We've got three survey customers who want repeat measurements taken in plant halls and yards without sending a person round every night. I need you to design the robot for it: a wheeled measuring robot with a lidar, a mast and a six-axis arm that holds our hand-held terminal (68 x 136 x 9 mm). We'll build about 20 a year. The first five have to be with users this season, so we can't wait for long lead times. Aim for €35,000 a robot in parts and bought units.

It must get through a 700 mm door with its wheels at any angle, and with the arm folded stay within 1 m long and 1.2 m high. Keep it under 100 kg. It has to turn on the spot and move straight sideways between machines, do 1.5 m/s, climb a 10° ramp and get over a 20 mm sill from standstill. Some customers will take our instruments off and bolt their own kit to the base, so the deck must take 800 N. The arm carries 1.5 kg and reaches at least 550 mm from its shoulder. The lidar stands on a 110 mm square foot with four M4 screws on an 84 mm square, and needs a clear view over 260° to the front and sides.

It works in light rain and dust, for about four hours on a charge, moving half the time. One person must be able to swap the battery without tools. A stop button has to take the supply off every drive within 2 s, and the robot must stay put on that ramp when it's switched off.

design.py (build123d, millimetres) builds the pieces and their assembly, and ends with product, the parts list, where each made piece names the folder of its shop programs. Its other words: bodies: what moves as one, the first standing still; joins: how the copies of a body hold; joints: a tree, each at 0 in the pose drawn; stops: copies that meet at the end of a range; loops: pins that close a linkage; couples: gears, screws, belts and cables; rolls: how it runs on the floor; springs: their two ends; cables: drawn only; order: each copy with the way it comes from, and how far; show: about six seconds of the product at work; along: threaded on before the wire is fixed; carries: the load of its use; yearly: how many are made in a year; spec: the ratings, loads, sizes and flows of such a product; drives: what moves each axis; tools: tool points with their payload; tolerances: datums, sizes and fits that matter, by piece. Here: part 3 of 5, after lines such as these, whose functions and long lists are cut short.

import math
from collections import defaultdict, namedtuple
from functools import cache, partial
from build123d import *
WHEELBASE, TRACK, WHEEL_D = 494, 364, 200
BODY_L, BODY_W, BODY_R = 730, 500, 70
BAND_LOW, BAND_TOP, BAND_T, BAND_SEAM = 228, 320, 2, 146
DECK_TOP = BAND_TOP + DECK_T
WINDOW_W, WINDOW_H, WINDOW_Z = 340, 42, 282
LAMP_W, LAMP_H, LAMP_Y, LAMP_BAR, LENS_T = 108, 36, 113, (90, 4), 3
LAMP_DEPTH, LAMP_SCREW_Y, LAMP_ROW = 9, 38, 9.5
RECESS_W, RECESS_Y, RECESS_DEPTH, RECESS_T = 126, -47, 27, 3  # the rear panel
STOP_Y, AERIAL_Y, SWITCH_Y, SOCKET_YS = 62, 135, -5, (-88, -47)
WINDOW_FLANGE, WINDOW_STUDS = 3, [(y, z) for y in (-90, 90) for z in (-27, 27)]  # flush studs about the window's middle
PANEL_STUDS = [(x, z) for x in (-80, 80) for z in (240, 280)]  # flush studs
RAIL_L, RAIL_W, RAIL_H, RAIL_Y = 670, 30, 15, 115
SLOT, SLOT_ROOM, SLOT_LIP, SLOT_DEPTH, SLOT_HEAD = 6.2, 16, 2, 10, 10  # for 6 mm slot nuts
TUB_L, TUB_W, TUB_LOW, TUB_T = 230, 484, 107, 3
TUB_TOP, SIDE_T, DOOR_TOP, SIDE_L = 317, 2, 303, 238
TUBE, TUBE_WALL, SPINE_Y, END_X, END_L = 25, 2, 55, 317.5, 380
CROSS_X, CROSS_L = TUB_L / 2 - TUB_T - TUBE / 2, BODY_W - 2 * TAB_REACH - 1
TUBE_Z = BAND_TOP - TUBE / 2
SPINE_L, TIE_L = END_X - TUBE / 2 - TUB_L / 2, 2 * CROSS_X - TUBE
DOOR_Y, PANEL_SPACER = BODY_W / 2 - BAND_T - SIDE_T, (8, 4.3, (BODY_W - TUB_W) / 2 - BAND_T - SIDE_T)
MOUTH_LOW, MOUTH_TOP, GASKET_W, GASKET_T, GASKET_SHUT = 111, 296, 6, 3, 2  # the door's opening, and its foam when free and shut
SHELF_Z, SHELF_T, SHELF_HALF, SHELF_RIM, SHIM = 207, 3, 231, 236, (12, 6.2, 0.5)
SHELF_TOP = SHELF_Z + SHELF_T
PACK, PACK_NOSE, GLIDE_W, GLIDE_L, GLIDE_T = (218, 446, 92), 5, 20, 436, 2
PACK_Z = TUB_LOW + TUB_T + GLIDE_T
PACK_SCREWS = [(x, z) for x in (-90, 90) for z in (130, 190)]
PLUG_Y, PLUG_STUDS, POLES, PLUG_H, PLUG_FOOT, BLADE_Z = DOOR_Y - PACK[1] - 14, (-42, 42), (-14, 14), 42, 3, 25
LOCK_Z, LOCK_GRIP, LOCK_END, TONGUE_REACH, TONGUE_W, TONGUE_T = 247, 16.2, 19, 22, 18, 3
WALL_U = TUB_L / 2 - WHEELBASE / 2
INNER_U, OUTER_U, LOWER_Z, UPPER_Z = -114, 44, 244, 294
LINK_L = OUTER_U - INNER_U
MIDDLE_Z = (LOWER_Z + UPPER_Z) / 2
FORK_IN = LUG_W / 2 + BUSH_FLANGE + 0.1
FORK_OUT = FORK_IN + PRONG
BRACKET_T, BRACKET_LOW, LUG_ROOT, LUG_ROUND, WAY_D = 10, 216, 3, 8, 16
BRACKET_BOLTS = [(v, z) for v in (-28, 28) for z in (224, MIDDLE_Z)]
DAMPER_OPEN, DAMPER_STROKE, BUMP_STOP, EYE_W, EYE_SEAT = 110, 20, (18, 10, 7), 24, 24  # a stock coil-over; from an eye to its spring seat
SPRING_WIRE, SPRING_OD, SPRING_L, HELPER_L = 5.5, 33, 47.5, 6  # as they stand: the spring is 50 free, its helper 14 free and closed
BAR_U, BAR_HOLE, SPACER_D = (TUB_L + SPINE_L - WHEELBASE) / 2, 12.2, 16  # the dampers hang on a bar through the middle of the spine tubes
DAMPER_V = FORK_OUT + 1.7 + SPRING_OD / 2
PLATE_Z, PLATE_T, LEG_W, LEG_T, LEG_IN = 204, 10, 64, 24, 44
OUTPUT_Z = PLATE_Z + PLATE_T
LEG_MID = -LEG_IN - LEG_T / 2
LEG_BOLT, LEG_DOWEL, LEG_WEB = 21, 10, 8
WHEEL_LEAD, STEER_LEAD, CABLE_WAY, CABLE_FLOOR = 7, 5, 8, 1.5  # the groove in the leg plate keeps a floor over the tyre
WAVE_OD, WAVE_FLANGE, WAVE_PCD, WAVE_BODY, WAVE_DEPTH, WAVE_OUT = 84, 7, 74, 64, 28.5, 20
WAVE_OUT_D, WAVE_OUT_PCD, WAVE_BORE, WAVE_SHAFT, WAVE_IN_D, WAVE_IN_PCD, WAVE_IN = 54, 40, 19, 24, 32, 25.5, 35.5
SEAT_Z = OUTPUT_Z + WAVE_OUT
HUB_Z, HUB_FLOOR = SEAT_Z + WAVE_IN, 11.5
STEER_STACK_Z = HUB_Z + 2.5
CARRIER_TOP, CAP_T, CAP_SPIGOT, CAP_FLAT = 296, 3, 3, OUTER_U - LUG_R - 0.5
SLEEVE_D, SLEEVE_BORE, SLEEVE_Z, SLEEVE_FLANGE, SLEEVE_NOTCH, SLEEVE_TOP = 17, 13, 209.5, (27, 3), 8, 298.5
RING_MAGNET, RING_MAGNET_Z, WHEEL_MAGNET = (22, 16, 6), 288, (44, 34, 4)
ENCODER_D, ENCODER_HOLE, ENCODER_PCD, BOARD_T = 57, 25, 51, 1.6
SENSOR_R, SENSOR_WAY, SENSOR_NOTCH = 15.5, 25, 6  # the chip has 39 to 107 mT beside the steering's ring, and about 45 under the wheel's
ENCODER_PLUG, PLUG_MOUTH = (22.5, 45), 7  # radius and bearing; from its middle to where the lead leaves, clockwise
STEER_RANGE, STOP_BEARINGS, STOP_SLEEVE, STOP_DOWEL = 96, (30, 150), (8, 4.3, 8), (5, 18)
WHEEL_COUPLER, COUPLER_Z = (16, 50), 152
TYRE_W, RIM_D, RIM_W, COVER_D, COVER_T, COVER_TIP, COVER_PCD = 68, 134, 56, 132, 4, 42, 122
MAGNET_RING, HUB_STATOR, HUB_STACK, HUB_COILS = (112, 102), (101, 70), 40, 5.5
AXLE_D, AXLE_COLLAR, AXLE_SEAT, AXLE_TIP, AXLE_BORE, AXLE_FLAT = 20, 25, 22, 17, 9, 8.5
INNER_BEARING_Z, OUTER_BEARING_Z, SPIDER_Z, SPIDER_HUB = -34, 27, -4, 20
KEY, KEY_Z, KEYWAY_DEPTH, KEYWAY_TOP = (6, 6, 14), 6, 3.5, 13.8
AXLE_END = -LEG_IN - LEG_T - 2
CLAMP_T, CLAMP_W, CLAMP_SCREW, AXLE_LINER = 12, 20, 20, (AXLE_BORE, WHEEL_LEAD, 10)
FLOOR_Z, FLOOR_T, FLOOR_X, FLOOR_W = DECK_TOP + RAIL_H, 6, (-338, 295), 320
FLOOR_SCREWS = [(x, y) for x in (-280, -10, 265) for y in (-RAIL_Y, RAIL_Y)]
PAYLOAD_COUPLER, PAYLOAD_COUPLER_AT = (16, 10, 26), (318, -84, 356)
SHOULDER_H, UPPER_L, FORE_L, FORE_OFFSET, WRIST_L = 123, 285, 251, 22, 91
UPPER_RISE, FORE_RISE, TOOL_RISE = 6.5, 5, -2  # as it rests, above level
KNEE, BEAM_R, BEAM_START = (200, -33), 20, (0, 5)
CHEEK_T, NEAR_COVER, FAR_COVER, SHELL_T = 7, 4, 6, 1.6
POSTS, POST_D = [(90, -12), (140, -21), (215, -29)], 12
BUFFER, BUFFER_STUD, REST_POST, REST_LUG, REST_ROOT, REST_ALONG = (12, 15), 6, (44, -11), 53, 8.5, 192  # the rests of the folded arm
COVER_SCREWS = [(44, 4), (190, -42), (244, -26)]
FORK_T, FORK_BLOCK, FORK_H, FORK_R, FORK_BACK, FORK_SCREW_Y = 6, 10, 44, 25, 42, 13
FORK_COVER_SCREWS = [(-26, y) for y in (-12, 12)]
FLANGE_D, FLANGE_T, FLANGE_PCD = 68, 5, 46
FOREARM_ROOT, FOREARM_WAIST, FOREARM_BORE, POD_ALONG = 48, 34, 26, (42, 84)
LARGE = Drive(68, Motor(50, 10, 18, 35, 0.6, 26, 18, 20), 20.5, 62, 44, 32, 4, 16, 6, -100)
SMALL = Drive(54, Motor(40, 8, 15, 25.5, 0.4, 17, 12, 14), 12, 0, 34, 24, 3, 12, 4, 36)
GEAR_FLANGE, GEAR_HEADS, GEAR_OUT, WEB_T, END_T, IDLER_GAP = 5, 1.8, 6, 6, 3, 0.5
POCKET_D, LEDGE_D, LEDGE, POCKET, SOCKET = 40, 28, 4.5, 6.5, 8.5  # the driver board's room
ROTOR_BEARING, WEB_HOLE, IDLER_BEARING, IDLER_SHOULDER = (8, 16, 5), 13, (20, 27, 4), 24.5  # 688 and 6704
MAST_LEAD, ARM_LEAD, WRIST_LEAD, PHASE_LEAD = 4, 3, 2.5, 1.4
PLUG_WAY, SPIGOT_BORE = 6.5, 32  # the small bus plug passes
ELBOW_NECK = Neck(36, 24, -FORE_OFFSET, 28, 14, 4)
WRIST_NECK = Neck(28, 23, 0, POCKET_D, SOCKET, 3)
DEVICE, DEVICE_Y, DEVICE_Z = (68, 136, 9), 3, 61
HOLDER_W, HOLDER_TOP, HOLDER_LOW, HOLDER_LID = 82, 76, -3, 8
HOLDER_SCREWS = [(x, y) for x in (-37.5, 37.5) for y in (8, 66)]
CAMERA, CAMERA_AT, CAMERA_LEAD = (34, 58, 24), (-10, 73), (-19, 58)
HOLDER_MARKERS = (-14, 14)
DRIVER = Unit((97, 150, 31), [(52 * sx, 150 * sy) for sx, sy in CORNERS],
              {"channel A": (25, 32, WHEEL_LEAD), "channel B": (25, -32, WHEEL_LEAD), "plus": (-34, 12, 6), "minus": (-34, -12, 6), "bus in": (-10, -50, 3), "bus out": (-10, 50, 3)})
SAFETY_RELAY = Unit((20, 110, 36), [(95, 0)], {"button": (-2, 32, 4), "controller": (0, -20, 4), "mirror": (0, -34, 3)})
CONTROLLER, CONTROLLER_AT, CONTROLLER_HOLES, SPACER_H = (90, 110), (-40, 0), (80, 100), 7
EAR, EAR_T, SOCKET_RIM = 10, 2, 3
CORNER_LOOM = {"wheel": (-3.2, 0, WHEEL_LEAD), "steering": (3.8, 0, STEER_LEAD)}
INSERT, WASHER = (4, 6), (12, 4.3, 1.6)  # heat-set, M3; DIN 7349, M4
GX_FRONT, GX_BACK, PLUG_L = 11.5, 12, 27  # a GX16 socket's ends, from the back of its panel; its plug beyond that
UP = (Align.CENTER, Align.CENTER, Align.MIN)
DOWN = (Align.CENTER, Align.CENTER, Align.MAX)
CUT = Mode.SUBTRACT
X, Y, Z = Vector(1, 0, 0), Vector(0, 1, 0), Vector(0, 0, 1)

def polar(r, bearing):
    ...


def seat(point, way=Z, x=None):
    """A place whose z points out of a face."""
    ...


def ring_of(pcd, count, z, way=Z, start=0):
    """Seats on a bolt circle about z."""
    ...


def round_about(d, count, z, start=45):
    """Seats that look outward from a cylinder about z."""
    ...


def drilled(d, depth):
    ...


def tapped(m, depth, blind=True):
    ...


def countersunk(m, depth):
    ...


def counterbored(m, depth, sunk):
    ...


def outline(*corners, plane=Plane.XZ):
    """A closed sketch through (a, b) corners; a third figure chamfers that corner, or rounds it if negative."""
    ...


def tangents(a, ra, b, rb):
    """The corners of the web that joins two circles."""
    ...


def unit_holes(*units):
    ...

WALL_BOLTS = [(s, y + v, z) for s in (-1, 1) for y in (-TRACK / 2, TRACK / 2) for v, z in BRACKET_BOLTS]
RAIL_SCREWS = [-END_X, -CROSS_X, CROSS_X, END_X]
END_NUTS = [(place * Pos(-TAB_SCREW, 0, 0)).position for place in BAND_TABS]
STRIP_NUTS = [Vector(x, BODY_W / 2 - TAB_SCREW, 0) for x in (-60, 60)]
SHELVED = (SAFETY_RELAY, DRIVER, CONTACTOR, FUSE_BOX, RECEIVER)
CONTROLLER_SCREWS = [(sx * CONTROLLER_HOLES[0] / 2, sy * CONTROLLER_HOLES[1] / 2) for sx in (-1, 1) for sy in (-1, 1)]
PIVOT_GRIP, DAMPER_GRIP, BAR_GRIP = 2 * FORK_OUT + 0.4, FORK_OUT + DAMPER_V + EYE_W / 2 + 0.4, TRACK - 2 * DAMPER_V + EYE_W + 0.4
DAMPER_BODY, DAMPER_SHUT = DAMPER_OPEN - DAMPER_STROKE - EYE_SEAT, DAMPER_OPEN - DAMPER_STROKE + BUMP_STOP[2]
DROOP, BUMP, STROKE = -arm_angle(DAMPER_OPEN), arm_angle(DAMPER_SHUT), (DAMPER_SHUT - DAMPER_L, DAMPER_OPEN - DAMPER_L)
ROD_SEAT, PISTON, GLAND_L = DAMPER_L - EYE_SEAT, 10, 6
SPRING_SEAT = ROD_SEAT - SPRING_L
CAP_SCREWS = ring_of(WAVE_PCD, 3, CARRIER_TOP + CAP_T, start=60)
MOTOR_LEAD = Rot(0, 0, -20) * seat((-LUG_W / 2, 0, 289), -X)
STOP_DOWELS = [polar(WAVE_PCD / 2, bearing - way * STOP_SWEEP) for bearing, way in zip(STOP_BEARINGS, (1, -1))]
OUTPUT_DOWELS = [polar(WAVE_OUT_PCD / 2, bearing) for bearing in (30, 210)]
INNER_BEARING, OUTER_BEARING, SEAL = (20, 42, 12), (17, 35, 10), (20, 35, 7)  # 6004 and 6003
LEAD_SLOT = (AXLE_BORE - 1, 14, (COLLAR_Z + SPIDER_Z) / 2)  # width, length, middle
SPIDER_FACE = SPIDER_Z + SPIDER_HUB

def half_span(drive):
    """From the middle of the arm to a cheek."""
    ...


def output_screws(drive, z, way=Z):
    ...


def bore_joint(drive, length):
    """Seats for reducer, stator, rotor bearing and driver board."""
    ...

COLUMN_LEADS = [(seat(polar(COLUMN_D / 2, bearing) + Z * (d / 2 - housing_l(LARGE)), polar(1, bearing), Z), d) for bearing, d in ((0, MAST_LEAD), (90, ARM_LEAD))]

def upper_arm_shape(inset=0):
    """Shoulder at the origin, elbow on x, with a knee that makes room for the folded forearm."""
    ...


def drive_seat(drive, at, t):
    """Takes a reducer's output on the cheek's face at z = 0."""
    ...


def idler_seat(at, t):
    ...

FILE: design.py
@cache
def make_drive_cheek():
    with BuildPart() as cheek:
        extrude(upper_arm_shape(), CHEEK_T)
        for x in (0, UPPER_L):
            drive_seat(LARGE, (x, 0), CHEEK_T)
        with Locations([(*p, CHEEK_T) for p in POSTS + [REST_POST]]):
            countersunk(5, CHEEK_T)
        with Locations([(*p, CHEEK_T) for p in COVER_SCREWS]):
            tapped(3, CHEEK_T, blind=False)
    return cheek.part


@cache
def make_idler_cheek():
    with BuildPart() as cheek:
        extrude(upper_arm_shape(), -CHEEK_T)
        for x in (0, UPPER_L):
            idler_seat((x, 0), CHEEK_T)
        with Locations([seat((*p, -CHEEK_T), -Z) for p in POSTS + [REST_POST]]):
            countersunk(5, CHEEK_T)
        with Locations(COVER_SCREWS):
            tapped(3, CHEEK_T, blind=False)
    return cheek.part


@cache
def make_arm_post():
    half = half_span(LARGE)
    with BuildPart() as post:
        revolve(outline((0, -half), (POST_D / 2, -half, 0.5), (POST_D / 2, half, 0.5), (0, half)), Axis.Z)
        with Locations([seat((0, 0, s * half), s * Z) for s in (-1, 1)]):
            tapped(5, 12)
    return post.part


# The folded forearm lies with its roll drive on a buffer, which stands on the shell over the first post
FOLD = UPPER_RISE + FORE_RISE
ELBOW_REST = Pos(UPPER_L, 0) * Rot(0, 0, -FOLD) * seat((-REST_ALONG, FORE_OFFSET - SMALL.od / 2 - BUFFER[1], 0), Y)


@cache
def make_arm_shell():
    """Closes the upper arm between its cheeks."""
    half = half_span(LARGE)
    with BuildSketch() as side:
        add(upper_arm_shape())
        Circle(45, mode=CUT)
        with Locations((REST_LUG, REST_POST[1] + POST_D / 2 + 2)):
            Rectangle(REST_LUG, 40, align=(Align.MAX, Align.MAX), mode=CUT)
        with Locations((UPPER_L, 0)):
            Circle(LARGE.od / 2 + 2, mode=CUT)
            with Locations(Rot(0, 0, -FOLD) * Pos(0, -7.5)):
                Rectangle(160, 60, align=(Align.CENTER, Align.MIN), mode=CUT)
            Rectangle(36, 100, mode=CUT)
            Rectangle(60, 100, align=(Align.MIN, Align.CENTER), mode=CUT)
    with BuildSketch() as room:
        add(upper_arm_shape(SHELL_T + 0.4))
        with Locations((REST_LUG + 3, 0)):
            Rectangle(POSTS[2][0] - REST_LUG + 13, 200, align=(Align.MIN, Align.CENTER), mode=Mode.INTERSECT)
        for x, y in POSTS:
            with Locations((x, y)):
                Circle(POST_D / 2 + 2, mode=CUT)
                Rectangle(SHELL_T, 80, mode=CUT)
    with BuildPart() as shell:
        extrude(side.sketch, half, both=True)
        extrude(room.sketch, half, both=True, mode=CUT)
        with Locations(ELBOW_REST):
            Cylinder(BUFFER[0] / 2 + 1, 28, align=DOWN)
            drilled(INSERT[0], INSERT[1] + 1)
        with Locations([(*p, half) for p in POSTS]):
            drilled(POST_D + 0.5, 2 * half)
    return shell.part


def side_cover(shape, height, screws, wall=SHELL_T):
    """A dished lid with a bevelled rim and a boss for each screw; z = 0 lies on the cheek."""
    with BuildPart() as cover:
        extrude(shape(0), height)
        chamfer(cover.faces().sort_by(Axis.Z)[-1].edges(), 2.5)
        extrude(shape(3.2), height - wall, mode=CUT)
        with Locations(screws):
            Cylinder(4.5, height - 1, align=UP)
        with Locations([(*p, height) for p in screws]):
            countersunk(3, height)
    return cover.part


def upper_arm_cover(height, wall):
    along = math.degrees(math.atan2(KNEE[1] - BEAM_START[1], KNEE[0]))
    with BuildPart() as cover:
        add(side_cover(upper_arm_shape, height, COVER_SCREWS, wall))
        for x in (0, UPPER_L):  # a round cap over each joint
            with Locations((x, 0, height)):
                Cone(LARGE.od / 2 - 5, LARGE.od / 2 - 7, 1.5, align=UP)
        with BuildSketch(Plane.XY.offset(height)):
            with Locations(Pos(*BEAM_START) * Rot(0, 0, along) * Pos(118, 2)):
                RectangleRounded(120, 18, 3)  # sunk panel
        extrude(amount=-0.6, mode=CUT)
    return cover.part


@cache
def make_near_arm_cover():
    return upper_arm_cover(NEAR_COVER, NEAR_COVER - 0.4)


LOOP_NOTCH = (56, -25)  # grips the waist's lead where it enters the far cover


@cache
def make_far_arm_cover():
    with BuildPart() as cover:
        add(mirror(upper_arm_cover(FAR_COVER, SHELL_T), Plane.XY, mode=Mode.PRIVATE))
        with Locations(LOOP_NOTCH):
            Box(ARM_LEAD, 12, FAR_COVER - SHELL_T, align=DOWN, mode=CUT)
    return cover.part


ROLL_S = FORE_L - FORK_BACK - GEAR_OUT  # the roll housing's face, from the elbow
WRIST_HOUSING_L = WRIST_L - FLANGE_T - GEAR_OUT - WRIST_NECK.face
FOREARM_L = ROLL_S - WRIST_HOUSING_L - ELBOW_NECK.face
FOREARM_LEAD, LEAD_LINER = FOREARM_L - 7, (11, WRIST_LEAD, 11)  # the bus plug passes the hole, and a slit bush closes it
STUB_LINER = (15, 13, END_T + IDLER_GAP + IDLER_BEARING[2])


@cache
def make_forearm():
    """Along z from the elbow's neck; y is up."""
    root, waist, end, socket_r, peg = FOREARM_ROOT / 2, FOREARM_WAIST / 2, SMALL.od / 2, ELBOW_NECK.spigot / 2, POCKET_D / 2 - 0.02
    with BuildPart() as arm:
        revolve(outline((socket_r, 0, 0.5), (root, 0, 0.5), (root, 13, -20), (waist, 36, -30), (waist, FOREARM_L - 22, -12), (end, FOREARM_L - 8, -3), (end, FOREARM_L, 0.3), (peg, FOREARM_L), (peg, FOREARM_L + SOCKET, 0.5),
                        (SPIGOT_BORE / 2, FOREARM_L + SOCKET, 0.3), (SPIGOT_BORE / 2, FOREARM_L - 12), (FOREARM_BORE / 2, FOREARM_L - 18), (FOREARM_BORE / 2, ELBOW_NECK.length + 1), (socket_r, ELBOW_NECK.length + 1)), Axis.Z)
        with Locations(round_about(FOREARM_ROOT, 4, ELBOW_NECK.length / 2)):
            countersunk(4, root - socket_r + 1)
        with Locations(round_about(POCKET_D, 4, FOREARM_L + SOCKET / 2)):
            tapped(3, 5, blind=False)
        with Locations([seat((0, waist, z), Y) for z in POD_ALONG]):
            tapped(3, 5, blind=False)
        with Locations(seat((0, end, FOREARM_LEAD), Y)):
            drilled(LEAD_LINER[0], end - 12)
    return arm.part


@cache
def make_marker_saddle():
    middle, r = sum(POD_ALONG) / 2, FOREARM_WAIST / 2
    with BuildPart() as saddle:
        with Locations((0, r - 3, middle)):
            Box(30, 27, 52, align=(Align.CENTER, Align.MIN, Align.CENTER))
        fillet(saddle.edges().filter_by(lambda e: e.center().Y > r), 4)
        with Locations((0, 0, middle)):
            Cylinder(r, 60, mode=CUT)
            with Locations((0, r + 12, 0)):
                Box(24, 18, 30, align=(Align.CENTER, Align.MAX, Align.CENTER), mode=CUT)
        with Locations([seat((0, r + 24, z), Y) for z in POD_ALONG]):
            counterbored(3, 26, 20)
        with Locations(seat((0, r + 24, middle + 8), Y)):
            drilled(INSERT[0], INSERT[1] + 1)
    return saddle.part


@cache
def make_wrist_housing():
    with BuildPart() as housing:
        revolve(outline((0, -WRIST_HOUSING_L), (SMALL.od / 2, -WRIST_HOUSING_L, 0.3), (SMALL.od / 2, 0, 0.3), (0, 0)), Axis.Z)
        bore_joint(SMALL, WRIST_HOUSING_L)
        with Locations(round_about(SMALL.od, 4, SOCKET / 2 - WRIST_HOUSING_L)):
            countersunk(3, 8)
    return housing.part


@cache
def make_fork_block():
    half = half_span(SMALL)
    with BuildPart() as block:
        with BuildSketch():
            RectangleRounded(2 * half, FORK_H, 1)
        extrude(amount=FORK_BLOCK)
        drive_seat(SMALL, (0, 0), FORK_BLOCK)
        with Locations([seat((s * half, y, FORK_BLOCK / 2), s * X) for s in (-1, 1) for y in (-FORK_SCREW_Y, FORK_SCREW_Y)]):
            tapped(3, 8)
    return block.part


FORK_SCREWS = [(FORK_BLOCK / 2 - FORK_BACK, y) for y in (-FORK_SCREW_Y, FORK_SCREW_Y)]


def fork_shape(inset=0):
    corner = 6
    with BuildSketch() as shape:
        Circle(FORK_R - inset)
        for s in (-1, 1):
            heel = (corner - FORK_BACK, s * (FORK_H / 2 - corner))
            with Locations(heel):
                Circle(corner - inset)
            Polygon(*tangents(heel, corner - inset, (0, 0), FORK_R - inset), align=None)
        with Locations((inset - FORK_BACK, 0)):
            Rectangle(FORK_BACK / 2, FORK_H - 2 * corner, align=(Align.MIN, Align.CENTER))
    return shape.sketch


@cache
def make_fork_drive_cheek():
    with BuildPart() as cheek:
        extrude(fork_shape(), FORK_T)
        drive_seat(SMALL, (0, 0), FORK_T)
        with Locations([(*p, FORK_T) for p in FORK_SCREWS]):
            countersunk(3, FORK_T)
        with Locations([(*p, FORK_T) for p in FORK_COVER_SCREWS]):
            tapped(3, FORK_T, blind=False)
    return cheek.part


@cache
def make_fork_idler_cheek():
    with BuildPart() as cheek:
        extrude(fork_shape(), -FORK_T)
        idler_seat((0, 0), FORK_T)
        with Locations([seat((*p, -FORK_T), -Z) for p in FORK_SCREWS]):
            countersunk(3, FORK_T)
        with Locations(FORK_COVER_SCREWS):
            tapped(3, FORK_T, blind=False)
    return cheek.part


@cache
def make_near_fork_cover():
    return side_cover(fork_shape, NEAR_COVER, FORK_COVER_SCREWS)


FORK_NOTCH = (-19.5, 23)  # grips the roll's lead where it enters


@cache
def make_far_fork_cover():
    with BuildPart() as cover:
        add(side_cover(fork_shape, FAR_COVER, FORK_COVER_SCREWS))
        with Locations(FORK_NOTCH):
            Box(WRIST_LEAD, 12, FAR_COVER - SHELL_T, align=UP, mode=CUT)
    return cover.part


@cache
def make_tool_flange():
    r, skirt = FLANGE_D / 2, SMALL.od / 2 + 0.5
    with BuildPart() as flange:
        revolve(outline((SMALL.pilot / 2, 0, 0.3), (skirt, 0), (skirt, -7), (r, -7, 2), (r, FLANGE_T, 0.5), (SMALL.pilot / 2, FLANGE_T, 0.3)), Axis.Z)
        with Locations(output_screws(SMALL, FLANGE_T)):
            countersunk(3, FLANGE_T)
        with Locations(ring_of(FLANGE_PCD, 4, FLANGE_T, start=45)):
            tapped(4, FLANGE_T, blind=False)
    return flange.part


# ================================================================ tool: z runs out of the flange, y is up
DEVICE_FACE = DEVICE_Z + DEVICE[2]
CAMERA_SCREWS = [(CAMERA_AT[0], CAMERA_AT[1] - rise) for rise in (8, 22)]


@cache
def make_device_holder():
    with BuildPart() as holder:
        revolve(outline((0, -2), (SMALL.pilot / 2 - 0.2, -2), (SMALL.pilot / 2 - 0.2, 0), (31, 0), (31, 5), (37, 7, -2), (37, 22, -3), (0, 22)), Axis.Z)
        with BuildSketch(Plane.XY.offset(22)):
            with Locations((0, 2)):
                RectangleRounded(20, 56, 6)
        extrude(amount=DEVICE_Z - 26)
        with BuildSketch(Plane.XY.offset(DEVICE_FACE)):
            with Locations((0, DEVICE_Y)):
                RectangleRounded(DEVICE[0] + 7, DEVICE[1] + 7, 11)
        extrude(amount=-DEVICE[2] - 4)
        extrude(holder_face(DEVICE_FACE), -20)
        with BuildSketch(Plane.XY.offset(DEVICE_FACE)):
            with Locations((0, DEVICE_Y)):
                RectangleRounded(DEVICE[0] + 0.5, DEVICE[1] + 0.5, 8.25)
        extrude(amount=-DEVICE[2], mode=CUT)
        with Locations(ring_of(FLANGE_PCD, 4, DEVICE_Z, start=45)):
            counterbored(4, DEVICE_Z, DEVICE_Z - 7)
        with Locations([(*p, DEVICE_FACE) for p in HOLDER_SCREWS]):
            drilled(2.3, 10)
        with Locations([seat((x, HOLDER_TOP, DEVICE_Z - 5.5), Y) for x in HOLDER_MARKERS]):
            drilled(INSERT[0], INSERT[1] + 1)
    return holder.part


def holder_face(z):
    half = HOLDER_W / 2
    return outline((-half, HOLDER_LOW, -3), (half, HOLDER_LOW, -3), (half, HOLDER_TOP, -4), (-half, HOLDER_TOP, -4), plane=Plane.XY.offset(z))


@cache
def make_holder_lid():
    with BuildPart() as lid:
        extrude(holder_face(0), HOLDER_LID)
        chamfer(lid.faces().sort_by(Axis.Z)[-1].edges(), 1)
        with Locations([(*p, HOLDER_LID) for p in HOLDER_SCREWS]):
            drilled(3.2, HOLDER_LID)
        with Locations((*CAMERA_LEAD, HOLDER_LID)):
            drilled(5, HOLDER_LID)  # the camera's lead to the device
        with Locations([seat((*p, 0), -Z) for p in CAMERA_SCREWS]):
            countersunk(3, HOLDER_LID)
    return lid.part


SCREEN = (DEVICE[0] - 6, DEVICE[1] - 32)


@cache
def make_device():
    with BuildPart() as case:
        with BuildSketch():
            RectangleRounded(*DEVICE[:2], 8)
        extrude(amount=DEVICE[2])
        with Locations((0, 0, DEVICE[2])):
            Box(*SCREEN, 1, align=DOWN, mode=CUT)
            with Locations([(x, 8 - DEVICE[1] / 2) for x in (-18, 0, 18)]):
                Box(11, 5, 0.5, align=DOWN, mode=CUT)  # keys
    return case.part


@cache
def make_screen():
    with BuildPart() as glass:
        with Locations((0, 0, -1)):
            Box(*SCREEN, 0.6, align=UP)
    return glass.part


@cache
def make_camera():
    with BuildPart() as camera:
        Box(*CAMERA, align=UP)
        fillet(camera.edges(), 3)
        with Locations((0, 14, CAMERA[2])):
            Cylinder(9, 3, align=UP)
            with Locations((0, 0, 3)):
                drilled(12, 1)
        with Locations([seat((x - CAMERA_AT[0], y - CAMERA_AT[1], 0), -Z) for x, y in CAMERA_SCREWS]):
            drilled(3, 6)
    return camera.part


# ================================================================ where each copy stands, and the order in which it goes in
AT, BODIES, JOINS, JOINTS, LOOPS, COUPLES, DRIVES, SPRINGS, STOPS, CABLES, WHEELS = defaultdict(list), defaultdict(list), [], [], [], [], [], [], [], [], []
HOME = Location()
BODIES["frame"] = []


def put(piece, body, *places):
    """Names new copies of a piece, and notes their places and their body."""
    names = [f"{piece}-{len(AT[piece]) + k}" for k in range(1, len(places) + 1)]
    AT[piece] += places
    BODIES[body] += names
    return names


def rounded(vector):
    return [round(v, 5) + 0.0 for v in Vector(vector)]


def way_of(place, way=Z):
    return (place * Pos(way)).position - place.position


def step(names, way=None, travel=40):
    return {"put": names} if way is None else {"put": names, "from": rounded(way), "travel": travel}


def fit(piece, body, *places, travel=40, way=Z):
    """Steps that bring copies in along their own way; those that come from one side share a step."""
    sides = defaultdict(list)
    for name, place in zip(put(piece, body, *places), places):
        sides[tuple(rounded(way_of(place, way)))] += [name]
    return [step(names, side, travel) for side, names in sides.items()]


def screws(kind, m, length, body, places, at=HOME, beyond=3):
    # Every machine screw is set with threadlocker, which no join names
    return fit(f"{kind} screw M{m}x{length}", body, *[at * p for p in places], travel=length + beyond)


def group(name, steps, way=None, travel=40):
    return [{"group": name, "steps": steps}, step([f"@{name}"], way, travel)]


def last(piece):
    return f"{piece}-{len(AT[piece])}"


def pressed(piece, body, places, into, how="press", travel=15, way=Z):
    # Press nuts, studs and standoffs are clinched, inserts are melted in; these, bushes, liners, seals and bearings are drawn at the size of their seats
    steps = fit(piece, body, *places, travel=travel, way=way)
    JOINS.extend([name, into, how] for s in steps for name in s["put"])
    return steps


def pin_pair(body, at, points, into, travel=15):
    """A round dowel locates, and a diamond pin clocks."""
    round_at, diamond_at = points
    return pressed("Dowel", body, [at * Pos(round_at)], into, travel=travel) + pressed("Diamond pin", body, [at * seat(diamond_at, Z, diamond_at - round_at)], into, travel=travel)


def hinge(name, on, moves, place, span=None, **more):
    JOINTS.append({"name": name, "type": "hinge", "on": on, "moves": moves, "at": rounded(place.position), "axis": rounded(way_of(place)), **({"range": span} if span else {}), **more})


def lead(d, *points, finish="black rubber"):
    """points: (body, place, point, way), the last two in that place's coordinates."""
    CABLES.append({"d": d, "finish": finish, "through": [[body, rounded((at * Pos(point)).position), rounded(way_of(at, Vector(way).normalized()))] for body, at, point, way in points]})


def run(body, at, *points):
    return [(body, at, p[:3], p[3]) for p in points]


def bearing(name, size, place, shaft_body, seat_body, housing, way=Z, travel=50):
    rings = put(f"{name} inner ring", shaft_body, place) + put(f"{name} outer ring", seat_body, place)
    JOINS.append([rings[1], housing, "press"])
    return [step(rings, way_of(place, way), travel)]


def lock_nuts(points):
    return fit("Lock nut", "frame", *[Pos(*p) for p in points], travel=12)

def fit_frame():
    tub = put("Tub half", "frame", Rot(0, 0, 180), HOME)
    cross = put("Cross tube", "frame", *[Pos(s * CROSS_X, 0, TUBE_Z) for s in (-1, 1)])
    spines = put("Spine tube", "frame", *[Location((s * (TUB_L + SPINE_L) / 2, y, TUBE_Z), (0, 0, 90)) for s in (-1, 1) for y in (-SPINE_Y, SPINE_Y)])
    ends = put("End tube", "frame", *[Pos(s * END_X, 0, TUBE_Z) for s in (-1, 1)])
    ties = put("Tie tube", "frame", *[Location((0, s * TRACK / 2, TUBE_Z), (0, 0, 90)) for s in (-1, 1)])
    plate, door = put("Side plate", "frame", Pos(0, -TUB_W / 2, 0)), put("Door frame", "frame", Pos(0, TUB_W / 2 + SIDE_T, 0))
    JOINS.extend([name, half, "weld"] for k, half in enumerate(tub) for name in (cross[k], *spines[2 * k:2 * k + 2], *plate, *door, *tub[k + 1:]))  # MAG welds, watertight
    JOINS.extend([name, ends[k // 2], "weld"] for k, name in enumerate(spines))
    JOINS.extend([tie, name, "weld"] for tie in ties for name in cross)
    steps = [step(tub[:1]), step(tub[1:], X), step(cross, Z), step(ties, Z), step(spines, Z), step(ends, Z), step(plate, -Y), step(door, Y)]
    for x, name in zip(RAIL_SCREWS, (ends[0], *cross, ends[1])):  # blind rivet nuts are upset against the wall, and drawn without that bulge
        steps += pressed("Rivet nut", "frame", [Pos(x, y, BAND_TOP) for y in (-RAIL_Y, RAIL_Y)], name, "crimp")
    for s, x, half in zip((-1, 1), PLUG_STUDS, tub):
        steps += pressed("Stud", "frame", [Pos(x, PLUG_Y, TUB_LOW)], half, way=-Z)
        for piece, ys in (("Grommet", (-TRACK / 2, TRACK / 2)), ("Rear grommet" if s > 0 else "Lamp grommet", (0,))):
            steps += pressed(piece, "frame", [seat((s * TUB_L / 2, y, MIDDLE_Z), s * X, s * Y) for y in ys], half, "snap", 10)
        steps += pressed("Glide", "frame", [Location((0, (TUB_W - GLIDE_L) / 2 - 1, 0), (0, 0, 90 - 90 * s))], half, "glue", 30)
    plug = Pos(0, PLUG_Y, TUB_LOW + TUB_T)
    steps.append(step(put("Battery plug", "frame", plug) + put("Battery blade", "frame", *[plug * Pos(x, 0) for x in POLES]), Z, 60))
    steps += lock_nuts((x, PLUG_Y, TUB_LOW + TUB_T + PLUG_FOOT) for x in PLUG_STUDS)
    shelf = put("Shelf", "frame", HOME)
    posts = pressed("Standoff", "frame", [Pos(CONTROLLER_AT[0] + x, CONTROLLER_AT[1] + y, SHELF_Z) for x, y in CONTROLLER_SCREWS], shelf[0], way=-Z)
    posts += pressed("Stud", "frame", [Pos(x, y, SHELF_Z) for x, y in unit_holes(*SHELVED)], shelf[0], way=-Z)
    relay = fit("Safety relay", "frame", standing(SAFETY_RELAY, SHELF_TOP)) + lock_nuts((x, y, SHELF_TOP + EAR_T) for x, y in unit_holes(SAFETY_RELAY))  # it ends up under a cross tube
    steps += group("shelf", [step(shelf)] + posts + relay, Y, TUB_W)
    steps += fit("Shim", "frame", *[seat((s * (TUB_L / 2 - TUB_T), y, z), -s * X, Z) for s, y, z in WALL_BOLTS if z < SHELF_RIM], way=X, travel=20)
    return steps + pressed("Door gasket", "frame", [Pos(0, DOOR_Y - GASKET_SHUT, 0)], door[0], "glue", way=Y)


def fit_side_panel():
    """Rain that gets in at its seam runs down between it and the bay."""
    inner = BODY_W / 2 - BAND_T
    panel = [step(put("Side panel", "frame", Pos(0, -inner, 0)))]
    panel += pressed("Long white stud", "frame", [seat((x, -inner - BAND_T, z), Y) for x, z in PANEL_STUDS], last("Side panel"), way=-Z)
    panel += fit("Panel spacer", "frame", *[seat((x, -inner, z), Y) for x, z in PANEL_STUDS], travel=16)
    return group("side panel", panel, -Y) + fit("Lock nut", "frame", *[seat((x, -TUB_W / 2, z), Y) for x, z in PANEL_STUDS], travel=12)


def fit_damper_bar(sx):
    """Through both spine tubes of one end."""
    at = lambda y, way: seat((sx * (WHEELBASE / 2 + BAR_U), y, TUBE_Z), way)
    steps = fit("Damper bar", "frame", at(BAR_GRIP / 2, Y), travel=BAR_GRIP)
    return steps + fit("Top spacer", "frame", *[at(s * (SPINE_Y + TUBE / 2 + 0.1), s * Y) for s in (-1, 1)], travel=60)


ENCODER_MOUTH = Rot(0, 0, ENCODER_PLUG[1]) * Pos(ENCODER_PLUG[0], -PLUG_MOUTH)


def fit_wheel(name, at):
    """at: the wheel's middle, z outward along the axle and y up."""
    leg, wheel = f"{name} leg", f"{name} wheel"
    axle = put("Axle", leg, at)
    steps = [step(axle)] + pressed("Key", leg, [at * seat((0, AXLE_SEAT / 2 - KEYWAY_DEPTH, KEY_Z), Y, Z)], axle[0])
    steps += pressed("Axle liner", leg, [at * seat((0, 0, AXLE_END), -Z)], axle[0])
    spider = put("Stator carrier", leg, at)
    stator = put("Hub stator", leg, at * Pos(0, 0, -HUB_STACK / 2)) + put("Hub windings", leg, at * Pos(0, 0, -HUB_STACK / 2))
    inner = [step(spider), step(stator, way_of(at), 60)] + fit("Encoder board", leg, at * Pos(0, 0, SPIDER_FACE + 1))
    inner += screws("Cap", 2, 6, leg, ring_of(ENCODER_PCD, 2, SPIDER_FACE + 1 + BOARD_T, start=90), at)
    steps += group(f"{name} stator", inner, way_of(at), 70)
    cover = put("Inner cover", wheel, at)  # both covers are bedded in liquid gasket, which no join names
    side = [step(cover)] + bearing("Bearing 6004", INNER_BEARING, at * Pos(0, 0, INNER_BEARING_Z), leg, wheel, cover[0])
    side += pressed("Shaft seal", wheel, [at * Pos(0, 0, -COVER_TIP)], cover[0], way=-Z)
    steps += group(f"{name} inner cover", side, -way_of(at), 60)
    rim = put("Rim", wheel, at)
    ring = [step(rim)] + pressed("Magnet ring", wheel, [at * Pos(0, 0, -HUB_STACK / 2)], rim[0], "glue", 60) + pressed("Tyre", wheel, [at], rim[0], "glue", 70)
    steps += group(f"{name} rim", ring, way_of(at), 80)
    steps += screws("Button", 4, 12, wheel, ring_of(COVER_PCD, 6, -RIM_W / 2 - COVER_T, -Z, 15), at)
    cover = put("Outer cover", wheel, at)
    side = [step(cover)] + bearing("Bearing 6003", OUTER_BEARING, at * Pos(0, 0, OUTER_BEARING_Z), leg, wheel, cover[0], -Z)
    side += pressed("Wheel encoder ring", wheel, [at * Pos(0, 0, OUTER_BEARING_Z - WHEEL_MAGNET[2])], cover[0], "glue", way=-Z)
    steps += group(f"{name} outer cover", side, way_of(at))
    JOINS.extend([[spider[0], axle[0], "press"], [stator[0], spider[0], "glue"]])
    slot, sensors = LEAD_SLOT[2], SPIDER_FACE + 1 + BOARD_T
    lead(2, *run(leg, at, (-1.5, 0, slot - 9, Z), (-1.5, 9, slot, Y), (-1.5, 20, slot, Y), (-1.5, 28, -19.5, -Z), (-1.5, 34.5, -26, Y), (-1.5, 40, -25.5, Y)), finish="red plastic")  # phase and Hall leads as one
    lead(2, *run(leg, at, (1.5, 0, slot - 9, Z), (1.5, 9, slot, Y), (11, 18, slot, X), (SENSOR_WAY, 4, 0, (0, -1, 1.5)), (SENSOR_WAY, -1, 9, Z), (SENSOR_WAY, -1, sensors - 4.6, Z), (SENSOR_WAY - 1.5, 5, sensors + 1.4, (-1, 2, 0))),
         *run(leg, at * ENCODER_MOUTH, (0, 0, sensors + 1.4, Y)))
    hinge(wheel, leg, wheel, seat(at.position, -Y))
    DRIVES.append({"joint": wheel, "by": [stator[0], last("Magnet ring")], "rated": 21, "peak": 30, "speed": 955, "brake": False})  # rated for minutes of climbing; level driving takes about 2 N m
    WHEELS.append([wheel, last("Tyre")])
    return steps + screws("Button", 4, 12, wheel, ring_of(COVER_PCD, 6, RIM_W / 2 + COVER_T, start=15), at)


def fit_steering(name, at, turned, hand):
    """at: the steering axis on the floor, x away from the tub. turned: the same, with y away from the middle. hand: 1 if the two agree, else -1."""
    carrier, leg, rotor = f"{name} carrier", f"{name} leg", f"{name} steering rotor"
    block, down = put("Steering carrier", carrier, at), Pos(0, 0, SEAT_Z) * Rot(180, 0, 0)
    unit = put("Strain wave housing", carrier, at * down) + put("Strain wave output", leg, turned * down) + put("Strain wave input", rotor, at * down)
    under = lambda bearings: [seat(polar(WAVE_PCD / 2, bearing) + Z * (SEAT_Z - WAVE_FLANGE), -Z) for bearing in bearings]
    steps = [step(block), step(unit, -Z, 50)] + screws("Cap", 4, 16, carrier, under(b for b in range(30, 360, 60) if b not in STOP_BEARINGS), turned)
    sleeves = put("Stop sleeve", carrier, *[turned * p for p in under(STOP_BEARINGS)])
    steps += [step(sleeves, -Z, 15)] + screws("Cap", 4, 25, carrier, [p * Pos(0, 0, STOP_SLEEVE[2]) for p in under(STOP_BEARINGS)], turned)
    steps += pressed("Motor lead bush", carrier, [at * MOTOR_LEAD], block[0])
    stack = at * Pos(0, 0, STEER_STACK_Z)
    stator, hub = put("Steering stator", carrier, stack) + put("Steering windings", carrier, stack), put("Rotor hub", rotor, at * Pos(0, 0, HUB_Z))
    steps += [step(stator, Z, 45)] + group(rotor, [step(hub)] + pressed("Steering rotor", rotor, [stack], hub[0], "glue"), Z, 45)
    steps += screws("Cap", 3, 16, rotor, ring_of(WAVE_IN_PCD, 3, HUB_Z + HUB_FLOOR), at)
    plate = put("Leg plate", leg, turned * Pos(0, 0, OUTPUT_Z))
    stops = pressed("Stop dowel", leg, [turned * Pos(p + Z * PLATE_Z) for p in STOP_DOWELS], plate[0], travel=20)
    inner = [step(plate)] + stops + pin_pair(leg, turned, [p + Z * PLATE_Z for p in OUTPUT_DOWELS], plate[0], 20)
    steps += group(f"{name} leg plate", inner + pressed("Cable sleeve", leg, [turned * Pos(0, 0, SLEEVE_Z)], plate[0], "glue"), -Z, 100)
    steps += screws("Cap", 4, 12, leg, ring_of(WAVE_OUT_PCD, 6, PLATE_Z + 4.5, -Z), turned)
    steps += pressed("Steering encoder ring", leg, [turned * Pos(0, 0, RING_MAGNET_Z)], last("Cable sleeve"), "glue", 25)
    lid = [step(put("Steering cap", carrier, at * Pos(0, 0, CARRIER_TOP)))] + fit("Encoder board", carrier, at * Pos(0, 0, CARRIER_TOP - CAP_SPIGOT) * Rot(0, 180, 0))
    lid += screws("Cap", 2, 6, carrier, ring_of(ENCODER_PCD, 2, CARRIER_TOP - CAP_SPIGOT - BOARD_T, -Z, 90), at)
    lid += pressed("Cap seal", carrier, [at * Pos(0, 0, CARRIER_TOP)], last("Steering cap"))  # the cap is bedded in liquid gasket, which no join names
    steps += group(f"{name} cap", lid, Z, 25) + screws("Flat", 3, 8, carrier, CAP_SCREWS, at)
    axle = turned * seat((0, 0, WHEEL_D / 2), Y, -X)
    post = put("Leg", leg, axle)
    steps += group(f"{name} post", [step(post)] + pin_pair(leg, turned, [Vector(s * LEG_DOWEL, LEG_MID, PLATE_Z - 9) for s in (-1, 1)], post[0]), -Z, 20)
    steps += screws("Cap", 8, 25, leg, [Pos(s * LEG_BOLT, LEG_MID, OUTPUT_Z) for s in (-1, 1)], turned)
    steps += group(f"{name} wheel", fit_wheel(name, axle), -Z, 30)
    flat = turned * Pos(0, LEG_MID, WHEEL_D / 2 - AXLE_FLAT) * Rot(180, 0, 0)
    steps += fit("Axle clamp", leg, flat) + screws("Cap", 6, 25, leg, [Pos(s * CLAMP_SCREW, 0, CLAMP_T) for s in (-1, 1)], flat)
    JOINS.extend([[stator[0], block[0], "glue"], [last("Axle"), last("Axle clamp"), "clamp"]])
    hinge(f"{name} steer", carrier, leg, at * Pos(0, 0, OUTPUT_Z), [-STEER_RANGE, STEER_RANGE])
    STOPS.extend({"joint": f"{name} steer", "at": end, "between": list(pair)} for end, pair in zip((STEER_RANGE, -STEER_RANGE), zip(stops[0]["put"], sleeves)))
    hinge(rotor, carrier, rotor, at * Pos(0, 0, HUB_Z))
    COUPLES.append({"follows": rotor, "drive": f"{name} steer", "ratio": -50, "between": [unit[2], unit[1]], "unit": True})
    DRIVES.append({"joint": f"{name} steer", "by": [stator[0], last("Steering rotor")], "rated": 16, "peak": 34, "speed": 180, "brake": False})
    bend, v, w = 3 * WHEEL_LEAD, CORNER_LOOM["wheel"][0], CORNER_LOOM["steering"][0]
    riser, groove, crown, axis = AXLE_END - bend, PLATE_Z + CABLE_FLOOR + WHEEL_LEAD / 2, SLEEVE_TOP + WHEEL_LEAD + 0.5, (SLEEVE_BORE - WHEEL_LEAD) / 2
    steps += fit("Wheel coupler", leg, turned * Pos(0, riser, COUPLER_Z), way=-Y)
    wall = lambda across: [(u, across, MIDDLE_Z, -X) for u in (WALL_U + BRACKET_T, WALL_U - 8)]
    x, y, _ = DRIVER.sockets["channel A"]
    channel = lambda s: (DRIVER.places[-1][0] + x - WHEELBASE / 2, hand * (DRIVER.places[-1][1] + s * y - TRACK / 2), SHELF_TOP + DRIVER.size[2], -Z)
    lead(WHEEL_LEAD, *run(leg, turned, (0, LEAD_SLOT[2] - 9, WHEEL_D / 2, -Y), (0, AXLE_END, WHEEL_D / 2, -Y), (0, riser, WHEEL_D / 2 + bend, Z), (0, riser, groove - bend, Z), (0, AXLE_END, groove, Y),
                          (0, axis - bend, groove, Y), (0, axis, groove + bend, Z)),
         *run(carrier, at, (axis, 0, crown - bend, Z), (axis - bend, v / 3, crown, -X), (-37, v, crown, -X), (-58, v, (crown + MIDDLE_Z) / 2, (-0.12, 0, -1)), (-79, v, MIDDLE_Z, -X)), *run("frame", at, *wall(v), channel(1)))
    board = at * Pos(0, 0, CARRIER_TOP - CAP_SPIGOT - BOARD_T - 1.4) * Rot(0, 180, 0)
    lead(1.2, *run(carrier, board * ENCODER_MOUTH, (0, 2, 0, -Y)), *run(carrier, at * MOTOR_LEAD, (0, 0, -19.5, (0.3, 1, 0.2))), finish="red plastic")  # into the motor's cable
    lead(STEER_LEAD, *run(carrier, at * MOTOR_LEAD, (0, 0, -19, Z), (0, 0, 0, Z)), *run(carrier, at, (-57, 15, 279, (-1, -0.2, -1)), (-86, w, MIDDLE_Z, -X)),
         *run("frame", at, *wall(w), (WALL_U - 36, w, MIDDLE_Z, -X), (WALL_U - 54, w - 18 * hand, MIDDLE_Z, -hand * Y), channel(-1)))
    return steps


def pinned(piece, grip, body, middle):
    head = middle * Pos(0, 0, FORK_OUT + 0.2)
    steps = fit(piece, body, head, travel=grip + 6)
    return steps + pressed("Circlip", body, [head * Pos(0, 0, 0.05), head * seat((0, 0, -grip - 0.05), -Z)], last(piece), "snap", 8)


def fit_corner(name, sx, sy):
    """One of four: bracket, arms, damper, steering drive and wheel."""
    axis = (sx * WHEELBASE / 2, sy * TRACK / 2, 0)
    at, turned = Location(axis, (0, 0, 90 - 90 * sx)), Location(axis, (0, 0, 90 - 90 * sy))
    carrier, damper, rod = f"{name} carrier", f"{name} damper", f"{name} damper rod"
    pivot = lambda u, z, v=0: seat(Vector(axis) + Vector(sx * u, sy * v, z), sy * Y)
    top, low = pivot(BAR_U, TUBE_Z, -DAMPER_V), pivot(OUTER_U, LOWER_Z, -DAMPER_V)
    line = (low.position - top.position).normalized()
    strut = seat(top.position, line, Y.cross(line))
    unit = put("Damper body", damper, strut) + put("Damper rod", rod, strut) + put("Damper spring", damper, strut * Pos(0, 0, SPRING_SEAT))
    unit += put("Helper spring", damper, strut * Pos(0, 0, SPRING_SEAT - HELPER_L)) + put("Bump stop", rod, strut * Pos(0, 0, ROD_SEAT - BUMP_STOP[2]))
    steps = [step(unit, sy * Y, 40)] + pressed("Circlip", "frame", [top * Pos(0, 0, EYE_W / 2 + 0.25)], last("Damper bar"), "snap", 8)
    steps += fit("Pivot bracket", "frame", at, way=X, travel=20)
    steps += screws("Cap", 6, 16, "frame", [seat((WALL_U - TUB_T - (SHELF_T + SHIM[2]) * (z < SHELF_RIM), v, z), -X) for v, z in BRACKET_BOLTS], at, 2 * TUBE)
    for level, z in (("lower", LOWER_Z), ("upper", UPPER_Z)):
        body, place = f"{name} {level} arm", at * Pos(INNER_U, 0, z)
        arm = put("Swing arm", body, place)
        bushes = pressed("Bush", body, [place * seat((u, s * FORK_IN, 0), -s * Y) for u in (0, LINK_L) for s in (-1, 1)], arm[0])
        steps += group(body, [step(arm)] + bushes, -Z, 110) if level == "lower" else group(body, [step(arm)] + bushes, Z, 40)
    steps += pinned("Pivot pin", PIVOT_GRIP, "frame", pivot(INNER_U, LOWER_Z)) + pinned("Pivot pin", PIVOT_GRIP, "frame", pivot(INNER_U, UPPER_Z))
    steps += group(f"{name} drive", fit_steering(name, at, turned, sx * sy), -Z, 110)
    steps.append(step(put("Low spacer", carrier, pivot(OUTER_U, LOWER_Z, 0.1 + EYE_W / 2 - DAMPER_V)), -Z, 30))
    steps += pinned("Pivot pin", PIVOT_GRIP, carrier, pivot(OUTER_U, UPPER_Z)) + pinned("Damper pin", DAMPER_GRIP, carrier, pivot(OUTER_U, LOWER_Z))
    up = lambda place: seat(place.position, -sx * Y)
    hinge(f"{name} suspension", "frame", f"{name} lower arm", up(pivot(INNER_U, LOWER_Z)), [-DROOP, BUMP])
    hinge(f"{name} knuckle", f"{name} lower arm", carrier, up(pivot(OUTER_U, LOWER_Z)))
    hinge(f"{name} upper pivot", "frame", f"{name} upper arm", up(pivot(INNER_U, UPPER_Z)))
    hinge(f"{name} damper eye", "frame", damper, up(top))
    JOINTS.append({"name": f"{name} damper stroke", "type": "slide", "on": damper, "moves": rod, "at": rounded((strut * Pos(0, 0, DAMPER_BODY - GLAND_L)).position), "axis": rounded(line), "range": list(STROKE)})
    LOOPS.extend([{"between": [f"{name} upper arm", carrier], "at": rounded(pivot(OUTER_U, UPPER_Z).position), "axis": [0, 1, 0]}, {"between": [rod, carrier], "at": rounded(low.position), "axis": [0, 1, 0]}])
    SPRINGS.append({"copy": unit[2], "from": [damper, rounded((strut * Pos(0, 0, SPRING_SEAT)).position)], "to": [rod, rounded((strut * Pos(0, 0, ROD_SEAT)).position)]})
    STOPS.extend({"joint": f"{name} suspension", "at": end, "between": [unit[0], other]} for end, other in ((-DROOP, unit[1]), (BUMP, unit[4])))
    return steps


def fit_battery():
    outer = DOOR_Y + SIDE_T
    door = [step(put("Battery", "battery", Pos(0, 0, PACK_Z)))] + fit("Battery door", "battery", Pos(0, outer, 0), way=Y)
    door += screws("Button", 5, 12, "battery", [seat((x, outer, z), Y) for x, z in PACK_SCREWS])
    panel = [step(put("Door panel", "battery", Pos(0, outer + BAND_T, 0)))]
    panel += pressed("White stud", "battery", [seat((x, outer + BAND_T, z), -Y) for x, z in PANEL_STUDS], last("Door panel"), way=-Z)
    door += group("door panel", panel, Y) + fit("Lock nut", "battery", *[seat((x, DOOR_Y, z), -Y) for x, z in PANEL_STUDS], travel=12)
    lock = seat((0, outer + BAND_T, LOCK_Z), Y, -Z)
    door.append(step(put("Lock barrel", "battery", lock) + put("Lock plug", "lock", lock), Y, 25))
    door += fit("Lock ring nut", "battery", lock * seat((0, 0, -BAND_T - SIDE_T), -Z), travel=20)
    steps = group("battery", door, Y, PACK[1] + 10) + fit("Lock tongue", "lock", lock * Pos(0, 0, -LOCK_GRIP), way=-Z, travel=8)
    washer = lock * seat((0, 0, -LOCK_GRIP - TONGUE_T), -Z)
    steps += fit("Washer", "lock", washer, travel=8) + screws("Button", 4, 8, "lock", [Pos(0, 0, WASHER[2])], washer)
    JOINTS.append({"name": "battery", "type": "slide", "on": "frame", "moves": "battery", "at": [0, 0, TUB_LOW + 50], "axis": [0, 1, 0], "range": [0, PACK[1] + 10], "comes_out": True, "after": {"battery lock": 90}})
    hinge("battery lock", "battery", "lock", lock, [0, 90], holds_by=["Lock barrel-1", "Lock plug-1"])
    return steps


def standing(unit, floor, k=0):
    """The front drivers are turned round."""
    x, y = unit.places[k]
    return Location((x, y, floor), (0, 0, 180 * (unit is DRIVER and x < 0)))


def fit_electrics():
    covered = put("Servo driver", "frame", *[standing(DRIVER, SHELF_TOP, k) for k in range(4)])
    steps = [{"put": [name], "path": [[0, 0, 40], [-x, -y, 0], [0, 0, 80]]} for name, (x, y) in zip(covered, DRIVER.places)]  # down in the middle, then out under the tubes
    for piece, unit in zip(("Contactor", "Fuse box", "Radio receiver"), SHELVED[2:]):
        steps += fit(piece, "frame", Pos(*unit.places[0], SHELF_TOP), travel=120)
    steps += lock_nuts((x, y, SHELF_TOP + EAR_T) for x, y in unit_holes(*SHELVED[1:]))
    board = Pos(*CONTROLLER_AT, SHELF_TOP + SPACER_H)
    steps += fit("Controller board", "frame", board)
    return steps + screws("Cap", 3, 8, "frame", [Pos(x, y, BOARD_T) for x, y in CONTROLLER_SCREWS], board)


FRONT_WINDOW, REAR_WINDOW = seat((-BODY_L / 2, 0, WINDOW_Z), -X, -Y), seat((BODY_L / 2, 0, WINDOW_Z), X, Y)
RECESS = REAR_WINDOW * Pos(0, 0, -RECESS_DEPTH)


def fit_lamps():
    bezel = put("Lamp bezel", "frame", FRONT_WINDOW)
    steps = [step(bezel)] + pressed("Lamp lens", "frame", [FRONT_WINDOW * Pos(y, 0, -LENS_T) for y in (-LAMP_Y, LAMP_Y)], bezel[0], "glue")
    steps += fit("Lamp board", "frame", *[FRONT_WINDOW * Pos(y, 0, -LAMP_DEPTH - BOARD_T) for y in (-LAMP_Y, LAMP_Y)], way=-Z)
    steps += fit("Lamp screw", "frame", *[FRONT_WINDOW * seat((y + s * LAMP_SCREW_Y, 0, -LAMP_DEPTH - BOARD_T), -Z) for y in (-LAMP_Y, LAMP_Y) for s in (-1, 1)], travel=10)
    resin = put("Lamp potting", "frame", *[FRONT_WINDOW * Pos(y, 0, -LAMP_DEPTH - BOARD_T) for y in (-LAMP_Y, LAMP_Y)])
    JOINS.extend([name, bezel[0], "glue"] for name in resin)
    return steps + [{"put": resin, "in_place": "poured"}]


def fit_rear_panel():
    steps = [step(put("Rear panel", "frame", REAR_WINDOW))]
    stop, t = REAR_WINDOW * Pos(STOP_Y, 0), BAND_T + WINDOW_FLANGE
    steps.append(step(put("Stop button", "frame", stop) + put("Stop button head", "frame", stop), X, 40))
    steps += fit("Main switch", "frame", RECESS * Pos(SWITCH_Y, 0), travel=65) + fit("Panel nut M16", "frame", stop * seat((0, 0, -t), -Z), RECESS * seat((SWITCH_Y, 0, -RECESS_T), -Z))
    steps += through_wall("Radio antenna", "Antenna nut", [REAR_WINDOW * Pos(AERIAL_Y, 0)], t)
    for piece, mate, y in zip(("Payload socket", "Charge socket"), ("Payload plug", "Socket cap"), SOCKET_YS):
        steps += fit(piece, "frame", RECESS * Pos(y, 0, -RECESS_T), way=-Z, travel=20) + fit("Socket nut", "frame", RECESS * Pos(y, 0))
        steps += fit(mate, "frame", RECESS * Pos(y, 0, GX_FRONT - RECESS_T))
    return steps


def fit_band():
    """The deck closes the bay on a bead of sealant along the cross tubes and end plates, which no join names."""
    deck, on_deck = [step(put("Deck", "frame", Pos(0, 0, BAND_TOP)))], lambda points: [Pos(s * p.X, s * p.Y, DECK_TOP) for s in (1, -1) for p in points]
    for side, place in (("left", Rot(0, 0, 180)), ("right", HOME)):
        strip = put("Band strip", "frame", place)
        JOINS.append([strip[0], "Deck-1", "glue"])  # its flange reaches into the bay, and is bedded in adhesive sealant
        deck += group(f"{side} strip", [step(strip)] + pressed("Press nut M4", "frame", [place * seat(p + Z * (BAND_TOP - BAND_T), -Z) for p in STRIP_NUTS], strip[0]), -Z)
    steps = group("deck", deck + screws("Flat", 4, 8, "frame", on_deck(STRIP_NUTS)), Z) + fit("Rail", "frame", *[Pos(0, y, DECK_TOP) for y in (-RAIL_Y, RAIL_Y)])
    for x, y in FLOOR_SCREWS:
        steps += fit("Slot nut", "frame", Pos(x, y, FLOOR_Z - SLOT_LIP), way=X, travel=RAIL_L / 2 + 15 - x)
    steps += screws("Button", 5, 20, "frame", [Pos(x, y, DECK_TOP + RAIL_H - SLOT_DEPTH) for x in RAIL_SCREWS for y in (-RAIL_Y, RAIL_Y)])  # slot nuts pass over their heads
    for end, place, window, insert in (("front", Rot(0, 0, 180), FRONT_WINDOW, fit_lamps), ("rear", HOME, REAR_WINDOW, fit_rear_panel)):
        band, studs = put("Band end", "frame", place), [window * seat((y, z, 0), -Z) for y, z in WINDOW_STUDS]
        inner = [step(band)] + pressed("Press nut M4", "frame", [place * seat(p + Z * (BAND_TOP - BAND_T), -Z) for p in END_NUTS], band[0]) + pressed("White stud", "frame", studs, band[0], way=-Z)
        inner += group(f"{end} insert", insert(), -way_of(window), 60) + fit("Lock nut", "frame", *[p * Pos(0, 0, BAND_T + WINDOW_FLANGE) for p in studs], travel=12)
        steps += group(f"{end} band", inner, way_of(window), 230)
    return steps + screws("Flat", 4, 8, "frame", on_deck(END_NUTS))


def through_wall(piece, nut, places, t, travel=30):
    return fit(piece, "frame", *places, travel=travel) + fit(nut, "frame", *[p * seat((0, 0, -t), -Z) for p in places], travel=12)


PAYLOAD_COUPLING = seat(PAYLOAD_COUPLER_AT, (1, -0.5, 0), (0.5, 1, 0))
